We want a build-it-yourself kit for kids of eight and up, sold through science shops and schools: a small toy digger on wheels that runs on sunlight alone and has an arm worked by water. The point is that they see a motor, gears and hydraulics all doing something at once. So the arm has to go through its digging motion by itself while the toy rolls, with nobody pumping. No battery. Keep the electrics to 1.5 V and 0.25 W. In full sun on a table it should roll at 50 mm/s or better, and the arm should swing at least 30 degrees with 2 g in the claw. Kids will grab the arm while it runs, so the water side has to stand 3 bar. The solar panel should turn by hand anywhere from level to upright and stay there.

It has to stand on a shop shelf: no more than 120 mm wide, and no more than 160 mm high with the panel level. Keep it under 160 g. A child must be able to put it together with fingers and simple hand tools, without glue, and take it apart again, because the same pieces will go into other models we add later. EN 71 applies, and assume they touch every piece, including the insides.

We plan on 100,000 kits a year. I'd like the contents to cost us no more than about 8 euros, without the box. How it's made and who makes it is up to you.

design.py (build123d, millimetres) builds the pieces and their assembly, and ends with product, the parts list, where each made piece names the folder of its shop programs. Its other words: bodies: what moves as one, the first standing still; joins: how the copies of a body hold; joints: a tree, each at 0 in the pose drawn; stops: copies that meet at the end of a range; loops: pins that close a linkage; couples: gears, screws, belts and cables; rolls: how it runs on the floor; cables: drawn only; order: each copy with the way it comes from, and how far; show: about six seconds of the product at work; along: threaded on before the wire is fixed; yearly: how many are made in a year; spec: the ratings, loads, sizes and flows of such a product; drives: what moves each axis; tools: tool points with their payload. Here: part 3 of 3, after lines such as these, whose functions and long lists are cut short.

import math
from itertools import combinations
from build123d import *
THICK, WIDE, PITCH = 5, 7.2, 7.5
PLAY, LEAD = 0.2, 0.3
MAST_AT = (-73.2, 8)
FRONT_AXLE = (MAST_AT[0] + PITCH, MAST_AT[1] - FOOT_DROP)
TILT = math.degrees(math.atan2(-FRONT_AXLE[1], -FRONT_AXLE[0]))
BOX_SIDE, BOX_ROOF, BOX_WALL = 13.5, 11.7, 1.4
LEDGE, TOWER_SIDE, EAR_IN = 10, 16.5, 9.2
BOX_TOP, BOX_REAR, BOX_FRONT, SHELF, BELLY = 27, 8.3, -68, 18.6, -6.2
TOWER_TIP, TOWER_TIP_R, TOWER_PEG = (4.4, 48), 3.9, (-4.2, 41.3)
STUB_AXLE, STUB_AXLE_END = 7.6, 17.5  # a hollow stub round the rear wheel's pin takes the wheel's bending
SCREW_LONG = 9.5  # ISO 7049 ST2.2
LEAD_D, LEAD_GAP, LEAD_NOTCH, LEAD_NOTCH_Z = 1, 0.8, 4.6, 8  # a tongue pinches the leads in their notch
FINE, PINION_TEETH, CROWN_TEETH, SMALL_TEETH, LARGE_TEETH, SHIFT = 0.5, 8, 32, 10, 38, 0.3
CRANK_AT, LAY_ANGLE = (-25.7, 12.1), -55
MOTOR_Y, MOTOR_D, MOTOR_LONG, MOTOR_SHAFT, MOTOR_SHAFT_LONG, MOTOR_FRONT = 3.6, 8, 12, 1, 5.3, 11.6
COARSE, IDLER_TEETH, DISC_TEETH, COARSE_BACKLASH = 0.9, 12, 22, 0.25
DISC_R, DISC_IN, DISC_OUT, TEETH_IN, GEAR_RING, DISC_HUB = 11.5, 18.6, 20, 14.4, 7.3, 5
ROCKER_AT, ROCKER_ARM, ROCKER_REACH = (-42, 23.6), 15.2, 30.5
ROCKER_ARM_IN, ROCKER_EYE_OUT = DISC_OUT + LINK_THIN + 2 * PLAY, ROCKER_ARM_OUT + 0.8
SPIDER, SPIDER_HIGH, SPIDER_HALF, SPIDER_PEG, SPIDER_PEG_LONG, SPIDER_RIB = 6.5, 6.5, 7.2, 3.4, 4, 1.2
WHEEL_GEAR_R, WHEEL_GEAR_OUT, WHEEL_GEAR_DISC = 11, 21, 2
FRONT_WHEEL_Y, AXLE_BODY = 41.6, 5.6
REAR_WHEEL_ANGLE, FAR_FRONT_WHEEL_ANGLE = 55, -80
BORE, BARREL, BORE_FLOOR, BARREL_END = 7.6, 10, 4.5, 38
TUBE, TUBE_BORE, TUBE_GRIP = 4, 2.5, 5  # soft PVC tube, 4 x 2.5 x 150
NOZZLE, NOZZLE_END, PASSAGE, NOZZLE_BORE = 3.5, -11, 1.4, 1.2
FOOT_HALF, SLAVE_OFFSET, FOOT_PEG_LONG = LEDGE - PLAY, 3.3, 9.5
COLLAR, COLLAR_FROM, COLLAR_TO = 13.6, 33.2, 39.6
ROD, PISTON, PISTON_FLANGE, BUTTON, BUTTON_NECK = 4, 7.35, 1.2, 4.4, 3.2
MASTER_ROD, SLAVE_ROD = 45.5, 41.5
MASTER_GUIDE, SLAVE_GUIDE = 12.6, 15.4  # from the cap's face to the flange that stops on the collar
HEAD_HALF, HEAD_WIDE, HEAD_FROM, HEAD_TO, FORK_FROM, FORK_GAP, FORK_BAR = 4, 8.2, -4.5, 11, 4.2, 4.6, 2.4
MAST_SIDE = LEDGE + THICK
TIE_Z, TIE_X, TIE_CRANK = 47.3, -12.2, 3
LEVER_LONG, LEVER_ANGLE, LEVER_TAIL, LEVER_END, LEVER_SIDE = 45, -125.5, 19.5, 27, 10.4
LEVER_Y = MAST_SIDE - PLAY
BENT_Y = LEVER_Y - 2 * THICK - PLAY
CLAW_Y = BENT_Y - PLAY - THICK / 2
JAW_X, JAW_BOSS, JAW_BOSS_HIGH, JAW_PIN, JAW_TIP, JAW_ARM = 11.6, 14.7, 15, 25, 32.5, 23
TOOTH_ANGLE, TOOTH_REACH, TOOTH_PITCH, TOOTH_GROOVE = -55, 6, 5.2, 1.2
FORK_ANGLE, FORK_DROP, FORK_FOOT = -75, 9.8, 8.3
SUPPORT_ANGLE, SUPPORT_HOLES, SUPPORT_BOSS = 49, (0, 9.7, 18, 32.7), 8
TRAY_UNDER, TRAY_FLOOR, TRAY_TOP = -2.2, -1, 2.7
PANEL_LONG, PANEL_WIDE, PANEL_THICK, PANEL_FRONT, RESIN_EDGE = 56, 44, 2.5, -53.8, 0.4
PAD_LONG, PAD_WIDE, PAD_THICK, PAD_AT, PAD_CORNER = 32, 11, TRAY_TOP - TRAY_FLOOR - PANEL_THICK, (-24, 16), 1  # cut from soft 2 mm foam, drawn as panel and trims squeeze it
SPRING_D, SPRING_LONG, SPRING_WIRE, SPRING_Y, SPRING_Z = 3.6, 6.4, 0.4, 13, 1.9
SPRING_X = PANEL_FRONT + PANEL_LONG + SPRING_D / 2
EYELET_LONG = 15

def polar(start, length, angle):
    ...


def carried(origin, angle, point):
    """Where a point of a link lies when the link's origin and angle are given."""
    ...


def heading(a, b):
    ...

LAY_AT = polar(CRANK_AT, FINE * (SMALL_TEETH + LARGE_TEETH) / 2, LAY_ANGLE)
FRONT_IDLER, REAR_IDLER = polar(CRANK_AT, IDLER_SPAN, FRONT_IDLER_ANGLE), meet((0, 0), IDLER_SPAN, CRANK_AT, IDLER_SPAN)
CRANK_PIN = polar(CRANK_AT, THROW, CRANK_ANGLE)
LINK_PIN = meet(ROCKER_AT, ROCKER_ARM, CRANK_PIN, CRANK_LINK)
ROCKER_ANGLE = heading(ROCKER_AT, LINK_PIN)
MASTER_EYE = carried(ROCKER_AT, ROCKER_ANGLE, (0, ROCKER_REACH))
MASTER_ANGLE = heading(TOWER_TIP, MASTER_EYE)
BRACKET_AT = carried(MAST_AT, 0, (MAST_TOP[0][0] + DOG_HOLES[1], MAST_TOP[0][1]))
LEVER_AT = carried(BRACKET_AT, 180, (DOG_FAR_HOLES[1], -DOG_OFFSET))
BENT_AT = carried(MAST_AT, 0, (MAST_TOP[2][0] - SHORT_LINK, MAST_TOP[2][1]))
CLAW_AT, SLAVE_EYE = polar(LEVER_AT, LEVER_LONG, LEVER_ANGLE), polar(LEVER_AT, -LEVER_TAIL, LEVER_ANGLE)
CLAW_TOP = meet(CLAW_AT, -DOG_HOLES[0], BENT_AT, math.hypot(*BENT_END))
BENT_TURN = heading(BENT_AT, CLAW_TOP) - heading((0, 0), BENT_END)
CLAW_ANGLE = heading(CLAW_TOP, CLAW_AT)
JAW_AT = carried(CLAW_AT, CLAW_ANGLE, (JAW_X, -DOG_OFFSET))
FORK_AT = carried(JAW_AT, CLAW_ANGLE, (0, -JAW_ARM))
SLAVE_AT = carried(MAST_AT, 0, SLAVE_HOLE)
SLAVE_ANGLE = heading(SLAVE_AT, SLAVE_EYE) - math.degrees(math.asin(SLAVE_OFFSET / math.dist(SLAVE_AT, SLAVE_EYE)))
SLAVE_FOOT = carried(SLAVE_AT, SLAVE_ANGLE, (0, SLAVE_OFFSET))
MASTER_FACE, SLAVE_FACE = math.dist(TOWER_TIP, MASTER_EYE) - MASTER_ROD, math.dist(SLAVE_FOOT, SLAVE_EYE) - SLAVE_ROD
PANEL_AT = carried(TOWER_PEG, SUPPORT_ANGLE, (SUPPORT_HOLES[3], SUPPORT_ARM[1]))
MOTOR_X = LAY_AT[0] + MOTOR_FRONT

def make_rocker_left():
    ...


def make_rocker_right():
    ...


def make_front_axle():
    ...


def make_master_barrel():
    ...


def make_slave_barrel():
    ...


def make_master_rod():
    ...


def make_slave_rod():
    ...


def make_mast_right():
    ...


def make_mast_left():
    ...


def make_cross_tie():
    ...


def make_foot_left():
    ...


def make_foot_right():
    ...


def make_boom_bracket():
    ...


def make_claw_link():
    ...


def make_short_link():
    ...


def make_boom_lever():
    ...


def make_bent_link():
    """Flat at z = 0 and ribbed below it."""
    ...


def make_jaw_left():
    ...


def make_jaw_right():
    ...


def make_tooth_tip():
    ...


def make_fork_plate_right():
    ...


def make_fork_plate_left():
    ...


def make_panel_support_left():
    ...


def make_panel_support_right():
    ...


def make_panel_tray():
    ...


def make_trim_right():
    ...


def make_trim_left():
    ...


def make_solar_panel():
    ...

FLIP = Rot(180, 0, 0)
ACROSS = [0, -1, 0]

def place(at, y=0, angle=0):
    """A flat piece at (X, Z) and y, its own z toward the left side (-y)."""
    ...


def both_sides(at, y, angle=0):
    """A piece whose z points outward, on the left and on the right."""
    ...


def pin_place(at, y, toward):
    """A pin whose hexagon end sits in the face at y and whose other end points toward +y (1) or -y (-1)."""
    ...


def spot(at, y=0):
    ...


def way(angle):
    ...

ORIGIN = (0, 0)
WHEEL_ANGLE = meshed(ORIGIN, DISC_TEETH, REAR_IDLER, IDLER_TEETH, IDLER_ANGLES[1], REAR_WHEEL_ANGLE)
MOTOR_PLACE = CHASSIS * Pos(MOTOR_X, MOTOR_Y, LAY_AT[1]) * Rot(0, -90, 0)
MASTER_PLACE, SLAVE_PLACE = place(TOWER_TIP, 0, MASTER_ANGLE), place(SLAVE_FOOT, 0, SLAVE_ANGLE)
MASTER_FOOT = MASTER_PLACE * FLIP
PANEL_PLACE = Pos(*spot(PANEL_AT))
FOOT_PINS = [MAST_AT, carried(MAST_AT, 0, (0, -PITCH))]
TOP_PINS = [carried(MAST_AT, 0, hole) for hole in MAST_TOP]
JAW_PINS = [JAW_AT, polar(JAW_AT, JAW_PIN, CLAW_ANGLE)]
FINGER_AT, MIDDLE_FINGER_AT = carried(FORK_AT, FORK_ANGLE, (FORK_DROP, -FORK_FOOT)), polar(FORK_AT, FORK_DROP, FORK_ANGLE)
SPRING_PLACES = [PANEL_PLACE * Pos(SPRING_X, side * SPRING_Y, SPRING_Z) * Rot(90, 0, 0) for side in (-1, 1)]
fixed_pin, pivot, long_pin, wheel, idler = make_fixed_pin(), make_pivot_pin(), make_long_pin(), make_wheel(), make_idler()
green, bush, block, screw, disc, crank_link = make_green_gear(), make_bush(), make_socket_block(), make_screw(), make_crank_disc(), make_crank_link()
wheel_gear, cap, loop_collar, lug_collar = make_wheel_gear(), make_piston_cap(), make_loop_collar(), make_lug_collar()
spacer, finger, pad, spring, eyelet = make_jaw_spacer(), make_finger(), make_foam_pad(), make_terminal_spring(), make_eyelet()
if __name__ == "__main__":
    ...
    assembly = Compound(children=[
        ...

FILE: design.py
        *[at * crank_link for at in both_sides(CRANK_PIN, DISC_OUT + PLAY, heading(CRANK_PIN, LINK_PIN))],  # Crank link
        place(ROCKER_AT, 0, ROCKER_ANGLE) * make_rocker_left(),  # Rocker left-1
        place(ROCKER_AT, 0, ROCKER_ANGLE) * make_rocker_right(),  # Rocker right-1
        *[at * wheel_gear for at in both_sides(ORIGIN, 0, WHEEL_ANGLE)],  # Wheel gear
        *[at * wheel for at in both_sides(ORIGIN, WHEEL_GEAR_OUT + SPIDER_HIGH, WHEEL_ANGLE)],  # Wheel
        place(FRONT_AXLE, -FRONT_WHEEL_Y, TILT) * FLIP * wheel,  # Wheel-3
        place(FRONT_AXLE, FRONT_WHEEL_Y, FAR_FRONT_WHEEL_ANGLE) * wheel,  # Wheel-4
        pin_place(FRONT_AXLE, 0, 1) * make_front_axle(),  # Front axle-1
        MASTER_FOOT * make_master_barrel(),  # Master barrel-1
        place(MASTER_EYE, 0, MASTER_ANGLE) * Rot(90, 0, 0) * make_master_rod(),  # Master rod-1
        SLAVE_PLACE * make_slave_barrel(),  # Slave barrel-1
        place(SLAVE_EYE, 0, SLAVE_ANGLE) * make_slave_rod(),  # Slave rod-1
        place(polar(MASTER_EYE, -MASTER_ROD, MASTER_ANGLE), 0, MASTER_ANGLE) * Rot(0, 90, 0) * cap,  # Piston cap-1
        place(polar(SLAVE_EYE, -SLAVE_ROD, SLAVE_ANGLE), 0, SLAVE_ANGLE) * Rot(0, 90, 0) * cap,  # Piston cap-2
        *[at * Rot(-90, 0, 0) * loop_collar for at in (MASTER_FOOT, SLAVE_PLACE)],  # Loop collar
        *[at * Rot(90, 0, 0) * lug_collar for at in (MASTER_FOOT, SLAVE_PLACE)],  # Lug collar
        place(MAST_AT, -MAST_SIDE) * make_mast_left(),  # Mast left-1
        place(MAST_AT, MAST_SIDE) * make_mast_right(),  # Mast right-1
        place(carried(MAST_AT, 0, (TIE_X, TIE_Z))) * Rot(0, 90, 0) * make_cross_tie(),  # Cross tie-1
        place(MAST_AT, -MAST_SIDE) * make_foot_left(),  # Foot left-1
        place(MAST_AT, MAST_SIDE) * make_foot_right(),  # Foot right-1
        place(BRACKET_AT, MAST_SIDE + THICK, 180) * make_boom_bracket(),  # Boom bracket-1
        place(BENT_AT, MAST_SIDE + THICK) * make_short_link(),  # Short link-1
        place(LEVER_AT, LEVER_Y, LEVER_ANGLE) * make_boom_lever(),  # Boom lever-1
        place(BENT_AT, BENT_Y, BENT_TURN) * make_bent_link(),  # Bent link-1
        place(CLAW_AT, CLAW_Y - THICK / 2, CLAW_ANGLE) * make_claw_link(),  # Claw link-1
        *[Pos(0, CLAW_Y, 0) * at * spacer for at in both_sides(JAW_AT, THICK / 2, CLAW_ANGLE)],  # Jaw spacer
        place(JAW_AT, CLAW_Y - 1.5 * THICK, CLAW_ANGLE) * make_jaw_left(),  # Jaw left-1
        place(JAW_AT, CLAW_Y + 1.5 * THICK, CLAW_ANGLE) * make_jaw_right(),  # Jaw right-1
        place(polar(JAW_AT, JAW_TIP, CLAW_ANGLE), CLAW_Y, CLAW_ANGLE + TOOTH_ANGLE) * Rot(-90, 0, 0) * make_tooth_tip(),  # Tooth tip-1
        place(FORK_AT, CLAW_Y - 2 * THICK, FORK_ANGLE) * make_fork_plate_left(),  # Fork plate left-1
        place(FORK_AT, CLAW_Y + 2 * THICK, FORK_ANGLE) * make_fork_plate_right(),  # Fork plate right-1
        *[place(at, CLAW_Y + 2.5 * THICK * side) * finger for at, side in ((FINGER_AT, -1), (MIDDLE_FINGER_AT, 0), (FINGER_AT, 1))],  # Finger
        *[pin_place(at, side * MAST_SIDE, 1) * fixed_pin for side in (-1, 1) for at in FOOT_PINS],  # Fixed pin
        *[pin_place(at, MAST_SIDE, 1) * fixed_pin for at in TOP_PINS],  # Fixed pin
        *[pin_place(at, CLAW_Y + side * 1.5 * THICK, 1) * fixed_pin for side in (-1, 1) for at in JAW_PINS],  # Fixed pin
        *[pin_place(FORK_AT, CLAW_Y + side * THICK, 1) * fixed_pin for side in (-1, 1)],  # Fixed pin
        *[pin_place(ORIGIN, side * STUB_AXLE_END, side) * pivot for side in (-1, 1)],  # Pivot pin
        *[pin_place(SLAVE_AT, side * FOOT_HALF, side) * pivot for side in (-1, 1)],  # Pivot pin
        pin_place(LEVER_AT, LEVER_Y, 1) * pivot,  # Pivot pin-5
        pin_place(SLAVE_EYE, HEAD_HALF + PLAY, -1) * pivot,  # Pivot pin-6
        pin_place(CLAW_TOP, BENT_Y - PLAY, 1) * pivot,  # Pivot pin-7
        pin_place(BENT_AT, BENT_Y + THICK, 1) * long_pin,  # Long pin-1
        pin_place(CLAW_AT, BENT_Y - PLAY, 1) * long_pin,  # Long pin-2
        place(TOWER_PEG, -TOWER_SIDE, SUPPORT_ANGLE) * make_panel_support_left(),  # Panel support left-1
        place(TOWER_PEG, TOWER_SIDE, SUPPORT_ANGLE) * make_panel_support_right(),  # Panel support right-1
        PANEL_PLACE * make_panel_tray(),  # Panel tray-1
        *[PANEL_PLACE * Pos(PAD_AT[0], side * PAD_AT[1], TRAY_FLOOR) * pad for side in (-1, 1)],  # Foam pad
        PANEL_PLACE * Pos(PANEL_FRONT + PANEL_LONG / 2, 0, TRAY_FLOOR + PAD_THICK) * make_solar_panel(),  # Solar panel-1
        *[at * spring for at in SPRING_PLACES],  # Terminal spring
        *[at * eyelet for at in SPRING_PLACES],  # Eyelet
        PANEL_PLACE * make_trim_left(),  # Trim left-1
        PANEL_PLACE * make_trim_right(),  # Trim right-1
    ])


# ---- Product
BLUE, YELLOW, WHITE, GREY, CLEAR = "#27479a plastic", "#f5dc1e plastic", "#e4e4e4 plastic", "#8c8c90 plastic", "clear #29b6d8 plastic"
ACETAL = "acetal (POM)"
MOTOR_NAME = "coreless DC motor 8 x 12, 1.5 V 150 mA, 0.23 mN m at 6600 rpm, with leads"


def made(finish, *names, material="ABS"):
    return {name: {"folder": name.lower().replace(" ", "_"), "material": material, "finish": finish} for name in names}


def hinge(name, on, moves, at, y=0, **more):
    return {"name": name, "type": "hinge", "on": on, "moves": moves, "at": spot(at, y), "axis": ACROSS, **more}


def loop(a, b, at, y=0):
    return {"between": [a, b], "at": spot(at, y), "axis": ACROSS}


def gears(follows, drive, ratio, *between):
    return {"follows": follows, "drive": drive, "ratio": ratio, "between": list(between)}


def stroke(face, guide):
    """A piston's travel, from the bore's floor to the collar."""
    return [round(BORE_FLOOR - face, 1), round(BARREL_END - PISTON_FLANGE - guide - face, 1)]


def put(*copies, side, travel=14):
    return {"put": list(copies), "from": side, "travel": travel}


def pins(kind, *numbers):
    return [f"{kind} pin-{n}" for n in numbers]


def on_panel(x, y, z):
    return list((PANEL_PLACE * Pos(x, y, z)).position)

def lead(side, colour):
    """From the motor's end up to the pinch in the rear wall, out under the tail bar and past its side, and up in an open loop to an eyelet."""
    motor_end, pinch, end = MOTOR_X + MOTOR_LONG, LEAD_NOTCH_Z + LEAD_NOTCH / 2 - side * 0.7, SPRING_X + EYELET_LONG
    return {"d": LEAD_D, "finish": colour, "through": [
        ["frame", spot((motor_end, LAY_AT[1]), MOTOR_Y + side), way(60)], ["frame", spot((motor_end + 0.9, LEAD_NOTCH_Z - 2.5), MOTOR_Y + side * 0.6), way(88)],
        ["frame", spot((BOX_REAR - BOX_WALL / 2, pinch), MOTOR_Y), way(45)], ["frame", spot((14, 17), 5.6 + side * 0.7), way(58)], ["frame", spot((26, 38), 5.2 + side), way(56)],
        ["panel", on_panel(end + 22, side * 10, -13), way(95)], ["panel", on_panel(end, side * SPRING_Y, SPRING_Z), [-1, 0, 0]]]}


LEFT, RIGHT, ABOVE = [0, -1, 0], [0, 1, 0], [0, 0, 1]
SIDES = (("left", 1, -1), ("right", 2, 1))
STEP_DOWN = -SMALL_TEETH / LARGE_TEETH
# The tube runs forward between the towers and rises in the mast
TUBE_WAY = [["master barrel", spot(polar(TOWER_TIP, NOZZLE_END, MASTER_ANGLE)), way(MASTER_ANGLE + 180)],
            ["frame", spot((32, 36)), way(-90)], ["frame", spot((20, 26.5)), way(170)], ["frame", spot((4, BOX_TOP + 2.4)), way(180)],
            ["frame", spot((-44, BOX_TOP + 2.4)), way(183)], ["frame", spot((-66, SHELF + 4)), way(185)],
            ["slave barrel", spot(polar(SLAVE_FOOT, NOZZLE_END, SLAVE_ANGLE)), way(SLAVE_ANGLE)]]

product = {
    "name": "Solar and hydraulic toy excavator robot",
    "yearly": 100000,
    "pieces": {
        **made(BLUE, "Gearbox left", "Gearbox right", "Mast left", "Mast right", "Boom lever", "Bent link", "Jaw left", "Jaw right", "Jaw spacer", "Panel support left", "Panel support right", "Panel tray"),
        **made(YELLOW, "Socket block", "Tail bar", "Idler", "Crank link", "Rocker left", "Rocker right", "Master rod", "Slave rod", "Foot left", "Foot right", "Boom bracket", "Claw link",
               "Tooth tip", "Fork plate left", "Fork plate right", "Trim left", "Trim right"),
        **made(WHITE, "Crank disc", "Wheel gear", "Wheel", "Loop collar", "Lug collar", "Cross tie", "Short link", "Finger"),
        **made(GREY, "Fixed pin", "Pivot pin", "Long pin", "Front axle", material=ACETAL),
        **made(CLEAR, "Master barrel", "Slave barrel", material="PC"),
        **made(YELLOW, "Pinion", material=ACETAL),
        **made("#c8281e plastic", "Crown gear", material=ACETAL),
        **made("#2fa44a plastic", "Green gear", material=ACETAL),
        **made(WHITE, "Output gear", "Bush", material=ACETAL),
        **made("#c8281e rubber", "Piston cap", material="rubber NBR"),
        **made("steel", "Hex shaft", "Round shaft", material="steel C45"),  # unleaded: the child handles them
        **made("white foam", "Foam pad", material="foam"),
        "Screw": {"bought": f"TAPPING 2.2x{SCREW_LONG}"},
        "Motor": {"bought": MOTOR_NAME, "finish": "nickel steel", "material": "steel", "grams": 2.8},
        "Motor shaft": {"bought": MOTOR_NAME, "finish": "steel", "material": "steel", "grams": 0.08},
        "Solar panel": {"bought": "solar panel 56 x 44, 1.5 V 150 mA, resin-potted", "finish": "#141c3c plastic", "material": "epoxy laminate", "grams": 9},
        "Terminal spring": {"bought": "coil spring terminal clip 3.6 x 6.4", "finish": "nickel steel", "material": "spring steel", "grams": 0.15},
        "Eyelet": {"bought": "crimp eyelet terminal 3.4 x 15", "finish": "tin", "material": "brass", "grams": 0.15},
    },
    "bodies": {
        "frame": ["Gearbox left-1"],
        "rotor": ["Motor shaft-1", "Pinion-1"],
        "crown": ["Crown gear-1"],
        "first green": ["Green gear-1"],
        "second green": ["Green gear-2"],
        "crank": ["Hex shaft-1", "Output gear-1", "Bush-1", "Bush-2", "Crank disc-1", "Crank disc-2"],
        **{f"front idler {side}": [f"Idler-{n}"] for side, n, _ in SIDES},
        **{f"rear idler {side}": [f"Idler-{n + 2}"] for side, n, _ in SIDES},
        **{f"rear wheel {side}": [f"Wheel gear-{n}", f"Wheel-{n}"] for side, n, _ in SIDES},
        "front wheels": ["Front axle-1", "Wheel-3", "Wheel-4"],
        **{f"link {side}": [f"Crank link-{n}"] for side, n, _ in SIDES},
        **{f"rocker {side}": [f"Rocker {side}-1"] for side, _, _ in SIDES},
        "master barrel": ["Master barrel-1", "Loop collar-1", "Lug collar-1"],
        "master rod": ["Master rod-1", "Piston cap-1"],
        "slave barrel": ["Slave barrel-1", "Loop collar-2", "Lug collar-2", *pins("Pivot", 3, 4)],
        "slave rod": ["Slave rod-1", "Piston cap-2"],
        "boom": ["Boom lever-1", *pins("Pivot", 5, 6)],
        "bent link": ["Bent link-1", "Long pin-1"],
        "claw": ["Claw link-1", "Jaw spacer-1", "Jaw spacer-2", "Jaw left-1", "Jaw right-1", "Tooth tip-1", "Fork plate left-1", "Fork plate right-1", "Finger-1", "Finger-2", "Finger-3",
                 *pins("Fixed", *range(9, 15)), "Pivot pin-7", "Long pin-2"],
        "panel": ["Panel tray-1", "Foam pad-1", "Foam pad-2", "Solar panel-1", "Terminal spring-1", "Terminal spring-2", "Eyelet-1", "Eyelet-2", "Trim left-1", "Trim right-1"],
    },
    "joins": [
        *[[pin, piece, "press"] for numbers, pieces in (
            ((1, 2), ("Mast left-1", "Foot left-1")), ((3, 4), ("Mast right-1", "Foot right-1")), ((5, 6), ("Mast right-1", "Boom bracket-1")), ((7, 8), ("Mast right-1", "Short link-1")),
            ((9, 10), ("Jaw spacer-1", "Jaw left-1")), ((11, 12), ("Jaw spacer-2", "Jaw right-1")), ((13,), ("Jaw left-1", "Fork plate left-1")), ((14,), ("Jaw right-1", "Fork plate right-1")),
        ) for pin in pins("Fixed", *numbers) for piece in pieces],
        *[[pin, piece, "press"] for pin, piece in zip(pins("Pivot", *range(1, 8)) + pins("Long", 1, 2), (
            "Gearbox left-1", "Gearbox right-1", "Slave barrel-1", "Slave barrel-1", "Boom lever-1", "Boom lever-1", "Claw link-1", "Bent link-1", "Claw link-1"))],
        ["Pinion-1", "Motor shaft-1", "press"], ["Output gear-1", "Hex shaft-1", "press"],
        *[join for side, n, _ in SIDES for join in (
            ["Socket block-1", f"Gearbox {side}-1", "press"], ["Socket block-2", f"Gearbox {side}-1", "press"], ["Tail bar-1", f"Gearbox {side}-1", "press"],
            [f"Crank disc-{n}", "Hex shaft-1", "press"], [f"Wheel-{n}", f"Wheel gear-{n}", "press"], [f"Wheel-{n + 2}", "Front axle-1", "press"],
            [f"Mast {side}-1", f"Gearbox {side}-1", "press"], ["Cross tie-1", f"Mast {side}-1", "press"], [f"Panel support {side}-1", f"Gearbox {side}-1", "press"],
            [f"Jaw spacer-{n}", "Claw link-1", "press"], ["Tooth tip-1", f"Jaw {side}-1", "press"],
            [f"Finger-{2 * n - 1}", f"Fork plate {side}-1", "press"], ["Finger-2", f"Fork plate {side}-1", "press"],
            [f"Loop collar-{n}", f"Lug collar-{n}", "snap"], [f"Trim {side}-1", "Panel tray-1", "press"],
            [f"Terminal spring-{n}", "Solar panel-1", "solder"], [f"Eyelet-{n}", f"Terminal spring-{n}", "clamp"])],
        ["Piston cap-1", "Master rod-1", "snap"], ["Piston cap-2", "Slave rod-1", "snap"],
        *[[*pair, "snap"] for side, n, _ in SIDES for pair in (
            (f"Idler-{n}", f"Gearbox {side}-1"), (f"Idler-{n + 2}", f"Gearbox {side}-1"), (f"Rocker {side}-1", f"Gearbox {side}-1"), (f"Crank link-{n}", f"Crank disc-{n}"),
            (f"Rocker {side}-1", f"Crank link-{n}"), (f"Wheel gear-{n}", f"Pivot pin-{n}"), (f"Mast {side}-1", f"Pivot pin-{n + 2}"),
            ("Master barrel-1", f"Gearbox {side}-1"), ("Master rod-1", f"Rocker {side}-1"))],
        ["Pivot pin-5", "Boom bracket-1", "snap"], ["Pivot pin-6", "Slave rod-1", "snap"], ["Pivot pin-7", "Bent link-1", "snap"],
        ["Long pin-1", "Short link-1", "snap"], ["Long pin-2", "Boom lever-1", "snap"],
    ],
    "joints": [
        hinge("crank", "frame", "crank", CRANK_AT),
        hinge("second green", "frame", "second green", LAY_AT),
        hinge("first green", "frame", "first green", CRANK_AT),
        hinge("crown", "frame", "crown", LAY_AT),
        {"name": "rotor", "type": "hinge", "on": "frame", "moves": "rotor", "at": list(MOTOR_PLACE.position), "axis": way(0)},
        *[joint for side, _, sign in SIDES for joint in (
            hinge(f"front idler {side}", "frame", f"front idler {side}", FRONT_IDLER, sign * TOWER_SIDE),
            hinge(f"rear idler {side}", "frame", f"rear idler {side}", REAR_IDLER, sign * TOWER_SIDE),
            hinge(f"rear wheel {side}", "frame", f"rear wheel {side}", ORIGIN, sign * TOWER_SIDE),
            hinge(f"link {side}", "crank", f"link {side}", CRANK_PIN, sign * (DISC_OUT + 2)),
            hinge(f"rocker {side}", "frame", f"rocker {side}", ROCKER_AT, sign * TOWER_SIDE))],
        hinge("front wheels", "frame", "front wheels", FRONT_AXLE),
        # The stops measure the fill: the tube is joined with the master drawn out to its collar and the slave pushed home.
        # The crank's 14.6 mm then end 1.2 mm short of the slave's floor and of its collar, which stops the claw before it meets the boom.
        hinge("master swing", "frame", "master barrel", TOWER_TIP),
        {"name": "master stroke", "type": "slide", "on": "master barrel", "moves": "master rod", "at": spot(polar(TOWER_TIP, COLLAR_TO, MASTER_ANGLE)), "axis": way(MASTER_ANGLE), "range": stroke(MASTER_FACE, MASTER_GUIDE)},
        hinge("slave swing", "frame", "slave barrel", SLAVE_AT),
        {"name": "slave stroke", "type": "slide", "on": "slave barrel", "moves": "slave rod", "at": spot(polar(SLAVE_FOOT, COLLAR_TO, SLAVE_ANGLE)), "axis": way(SLAVE_ANGLE), "range": stroke(SLAVE_FACE, SLAVE_GUIDE)},
        hinge("boom", "frame", "boom", LEVER_AT, MAST_SIDE),
        hinge("claw", "boom", "claw", CLAW_AT, LEDGE),
        hinge("bent link", "frame", "bent link", BENT_AT, MAST_SIDE),
        hinge("panel tilt", "frame", "panel", PANEL_AT, range=[-168, 15], holds_by=["Panel tray-1", "Panel support left-1"]),
    ],
    "stops": [{"joint": "panel tilt", "at": -168, "between": ["Trim left-1", "Panel support left-1"]},
              {"joint": "slave stroke", "at": stroke(SLAVE_FACE, SLAVE_GUIDE)[1], "between": ["Slave rod-1", "Loop collar-2"]}],
    "loops": [
        *[pin for side, _, sign in SIDES for pin in (
            loop(f"link {side}", f"rocker {side}", LINK_PIN, sign * (ROCKER_ARM_IN + 2)), loop("master rod", f"rocker {side}", MASTER_EYE, sign * MAST_SIDE))],
        loop("slave rod", "boom", SLAVE_EYE),
        loop("bent link", "claw", CLAW_TOP, BENT_Y),
    ],
    "couples": [
        gears("second green", "crank", 1 / STEP_DOWN, "Green gear-2", "Output gear-1"),
        gears("first green", "second green", 1 / STEP_DOWN, "Green gear-1", "Green gear-2"),
        gears("crown", "first green", 1 / STEP_DOWN, "Crown gear-1", "Green gear-1"),
        gears("rotor", "crown", CROWN_TEETH / PINION_TEETH, "Pinion-1", "Crown gear-1"),
        *[mesh for side, n, _ in SIDES for mesh in (
            gears(f"front idler {side}", "crank", -DISC_TEETH / IDLER_TEETH, f"Idler-{n}", f"Crank disc-{n}"),
            gears(f"rear idler {side}", "crank", -DISC_TEETH / IDLER_TEETH, f"Idler-{n + 2}", f"Crank disc-{n}"),
            gears(f"rear wheel {side}", f"rear idler {side}", -IDLER_TEETH / DISC_TEETH, f"Wheel gear-{n}", f"Idler-{n + 2}"))],
        {"follows": "slave stroke", "drive": "master stroke", "ratio": -1, "cable": True},
    ],
    # 0.23 mN m at 6,600 rpm, through 219 to 1 at 55% efficiency. The panel's short-circuit current, about 165 mA, sets the peak.
    # Arm, payload, seals and water ask 1.7 N at the rod and 0.3 bar of suction: with the dry pins and the wheels, 20 mN m in mid-lift and 10 on average.
    "drives": [{"joint": "crank", "by": ["Motor-1", "Motor shaft-1"], "rated": 0.027, "peak": 0.030, "speed": 180}],
    "tools": [{"on": "Finger-2", "at": spot(carried(MIDDLE_FINGER_AT, 0, (22, -9.5)), CLAW_Y), "payload_kg": 0.002}],
    "rolls": {"along": [-1, 0, 0], "wheels": [["rear wheel left", "Wheel-1"], ["rear wheel right", "Wheel-2"], ["front wheels", "Wheel-3"]], "driven_by": "rear wheel left"},
    # One rail: the solar panel, 1.5 V and 150 mA in full sun, feeds the motor (150 mA) directly through its two leads and the spring terminals.
    # There is no board, switch or sensor: shading the panel or pulling an eyelet stops the toy.
    "cables": [
        lead(1, "red plastic"),
        lead(-1, "black plastic"),
        {"d": TUBE, "finish": "#1e9be0 plastic", "through": TUBE_WAY},
        {"d": 1, "finish": "clear", "through": [
            ["master rod", spot(polar(MASTER_EYE, -MASTER_ROD, MASTER_ANGLE)), way(MASTER_ANGLE + 180)], *TUBE_WAY,
            ["slave rod", spot(polar(SLAVE_EYE, -SLAVE_ROD, SLAVE_ANGLE)), way(SLAVE_ANGLE)]]},
    ],
    "order": [
        {"put": ["Gearbox left-1"]},
        put("Bush-1", "Round shaft-1", "Socket block-1", "Socket block-2", "Tail bar-1", side=RIGHT, travel=30),
        {"group": "output", "steps": [{"put": ["Hex shaft-1"]}, put("Output gear-1", side=LEFT, travel=22)]},
        put("@output", side=RIGHT, travel=40),
        put("Green gear-2", side=RIGHT, travel=26),
        put("Green gear-1", side=RIGHT, travel=26),
        {"group": "motor", "steps": [{"put": ["Motor-1", "Motor shaft-1"]}, put("Pinion-1", side=way(180), travel=8)]},
        put("@motor", side=RIGHT, travel=26),
        put("Crown gear-1", side=RIGHT, travel=26),
        put("Bush-2", side=RIGHT, travel=20),
        put("Gearbox right-1", side=RIGHT, travel=26),
        put("Screw-1", "Screw-2", side=RIGHT, travel=26),
        *[put(*copies, side=[0, sign, 0]) for side, n, sign in SIDES for copies in (
            (f"Idler-{n}", f"Idler-{n + 2}"), (f"Crank disc-{n}",), (f"Crank link-{n}",), (f"Rocker {side}-1",))],
        *[{"group": name, "steps": [
            {"group": f"{name} piston", "steps": [{"put": [f"{name.title()} rod-1"]}, put(f"Piston cap-{n}", side=way(angle + 180), travel=6)]},
            {"put": [f"{name.title()} barrel-1"]}, put(f"@{name} piston", side=way(angle), travel=32),
            put(f"Loop collar-{n}", side=way(angle + turn)), put(f"Lug collar-{n}", side=way(angle - turn)), *extra]}
          for name, n, angle, turn, extra in (("master", 1, MASTER_ANGLE, -90, ()), ("slave", 2, SLAVE_ANGLE, 90, (put("Pivot pin-3", side=LEFT), put("Pivot pin-4", side=RIGHT))))],
        {"group": "claw", "steps": [
            {"put": ["Claw link-1"]}, put("Pivot pin-7", "Long pin-2", "Jaw spacer-2", side=RIGHT), put("Jaw spacer-1", side=LEFT),
            put(*pins("Fixed", 11, 12), side=RIGHT), put("Jaw right-1", side=RIGHT, travel=24), put(*pins("Fixed", 9, 10), "Tooth tip-1", side=LEFT, travel=24), put("Jaw left-1", side=LEFT, travel=24),
            put("Fixed pin-14", side=RIGHT), put("Fork plate right-1", side=RIGHT), put("Fixed pin-13", "Finger-2", side=LEFT, travel=24), put("Fork plate left-1", side=LEFT),
            put("Finger-1", side=LEFT), put("Finger-3", side=RIGHT)]},
        {"group": "arm", "steps": [
            {"put": ["Mast right-1"]}, put(*pins("Fixed", *range(3, 9)), side=RIGHT), put("Foot right-1", "Boom bracket-1", "Short link-1", side=RIGHT),
            {"group": "boom", "steps": [{"put": ["Boom lever-1"]}, put("Pivot pin-5", side=RIGHT), put("Pivot pin-6", side=LEFT)]}, put("@boom", side=LEFT, travel=20),
            {"group": "bent link", "steps": [{"put": ["Bent link-1"]}, put("Long pin-1", side=RIGHT)]}, put("@bent link", side=LEFT, travel=24),
            put("@claw", side=LEFT, travel=44)]},
        put("@arm", side=RIGHT, travel=50),
        put("@slave", side=LEFT, travel=40),
        put("Front axle-1", side=LEFT, travel=56),
        put("Mast left-1", side=LEFT), put(*pins("Fixed", 1, 2), side=LEFT), put("Foot left-1", side=LEFT, travel=26),
        put("Cross tie-1", side=way(0), travel=8),
        put("@master", side=way(ROCKER_ANGLE + 80), travel=20),
        *[put(*copies, side=[0, sign, 0], travel=20) for _, n, sign in SIDES for copies in ((f"Pivot pin-{n}", f"Wheel-{n + 2}"), (f"Wheel gear-{n}",), (f"Wheel-{n}",))],
        {"group": "solar module", "steps": [
            {"put": ["Panel tray-1"]}, put("Foam pad-1", "Foam pad-2", side=ABOVE),
            {"group": "panel", "steps": [{"put": ["Solar panel-1"]}, put("Terminal spring-1", "Terminal spring-2", side=[1, 0, 0])]},
            put("@panel", side=ABOVE), put("Trim left-1", "Trim right-1", side=ABOVE)]},
        put("Panel support right-1", side=RIGHT), put("@solar module", side=LEFT, travel=56), put("Panel support left-1", side=LEFT),
        put("Eyelet-1", "Eyelet-2", side=[1, 0, 0]),
    ],
    "show": [{"move": {"panel tilt": -20}, "seconds": 1}, {"move": {"crank": 720}, "seconds": 5, "steady": True}],
    "spec": {
        "grams": 120, "volts": 1.5, "watts": 0.25,
        "loads": [{"in": f"{name} barrel-1", "bar": 3} for name in ("Master", "Slave")],
        "flows": [{"of": "water", "bar": 3, "in": spot(polar(foot, BORE_FLOOR + 0.5, angle)), "out": spot(polar(foot, NOZZLE_END + 0.5, angle)), "bore": 1}
                  for foot, angle in ((TOWER_TIP, MASTER_ANGLE), (SLAVE_FOOT, SLAVE_ANGLE))],
    },
}
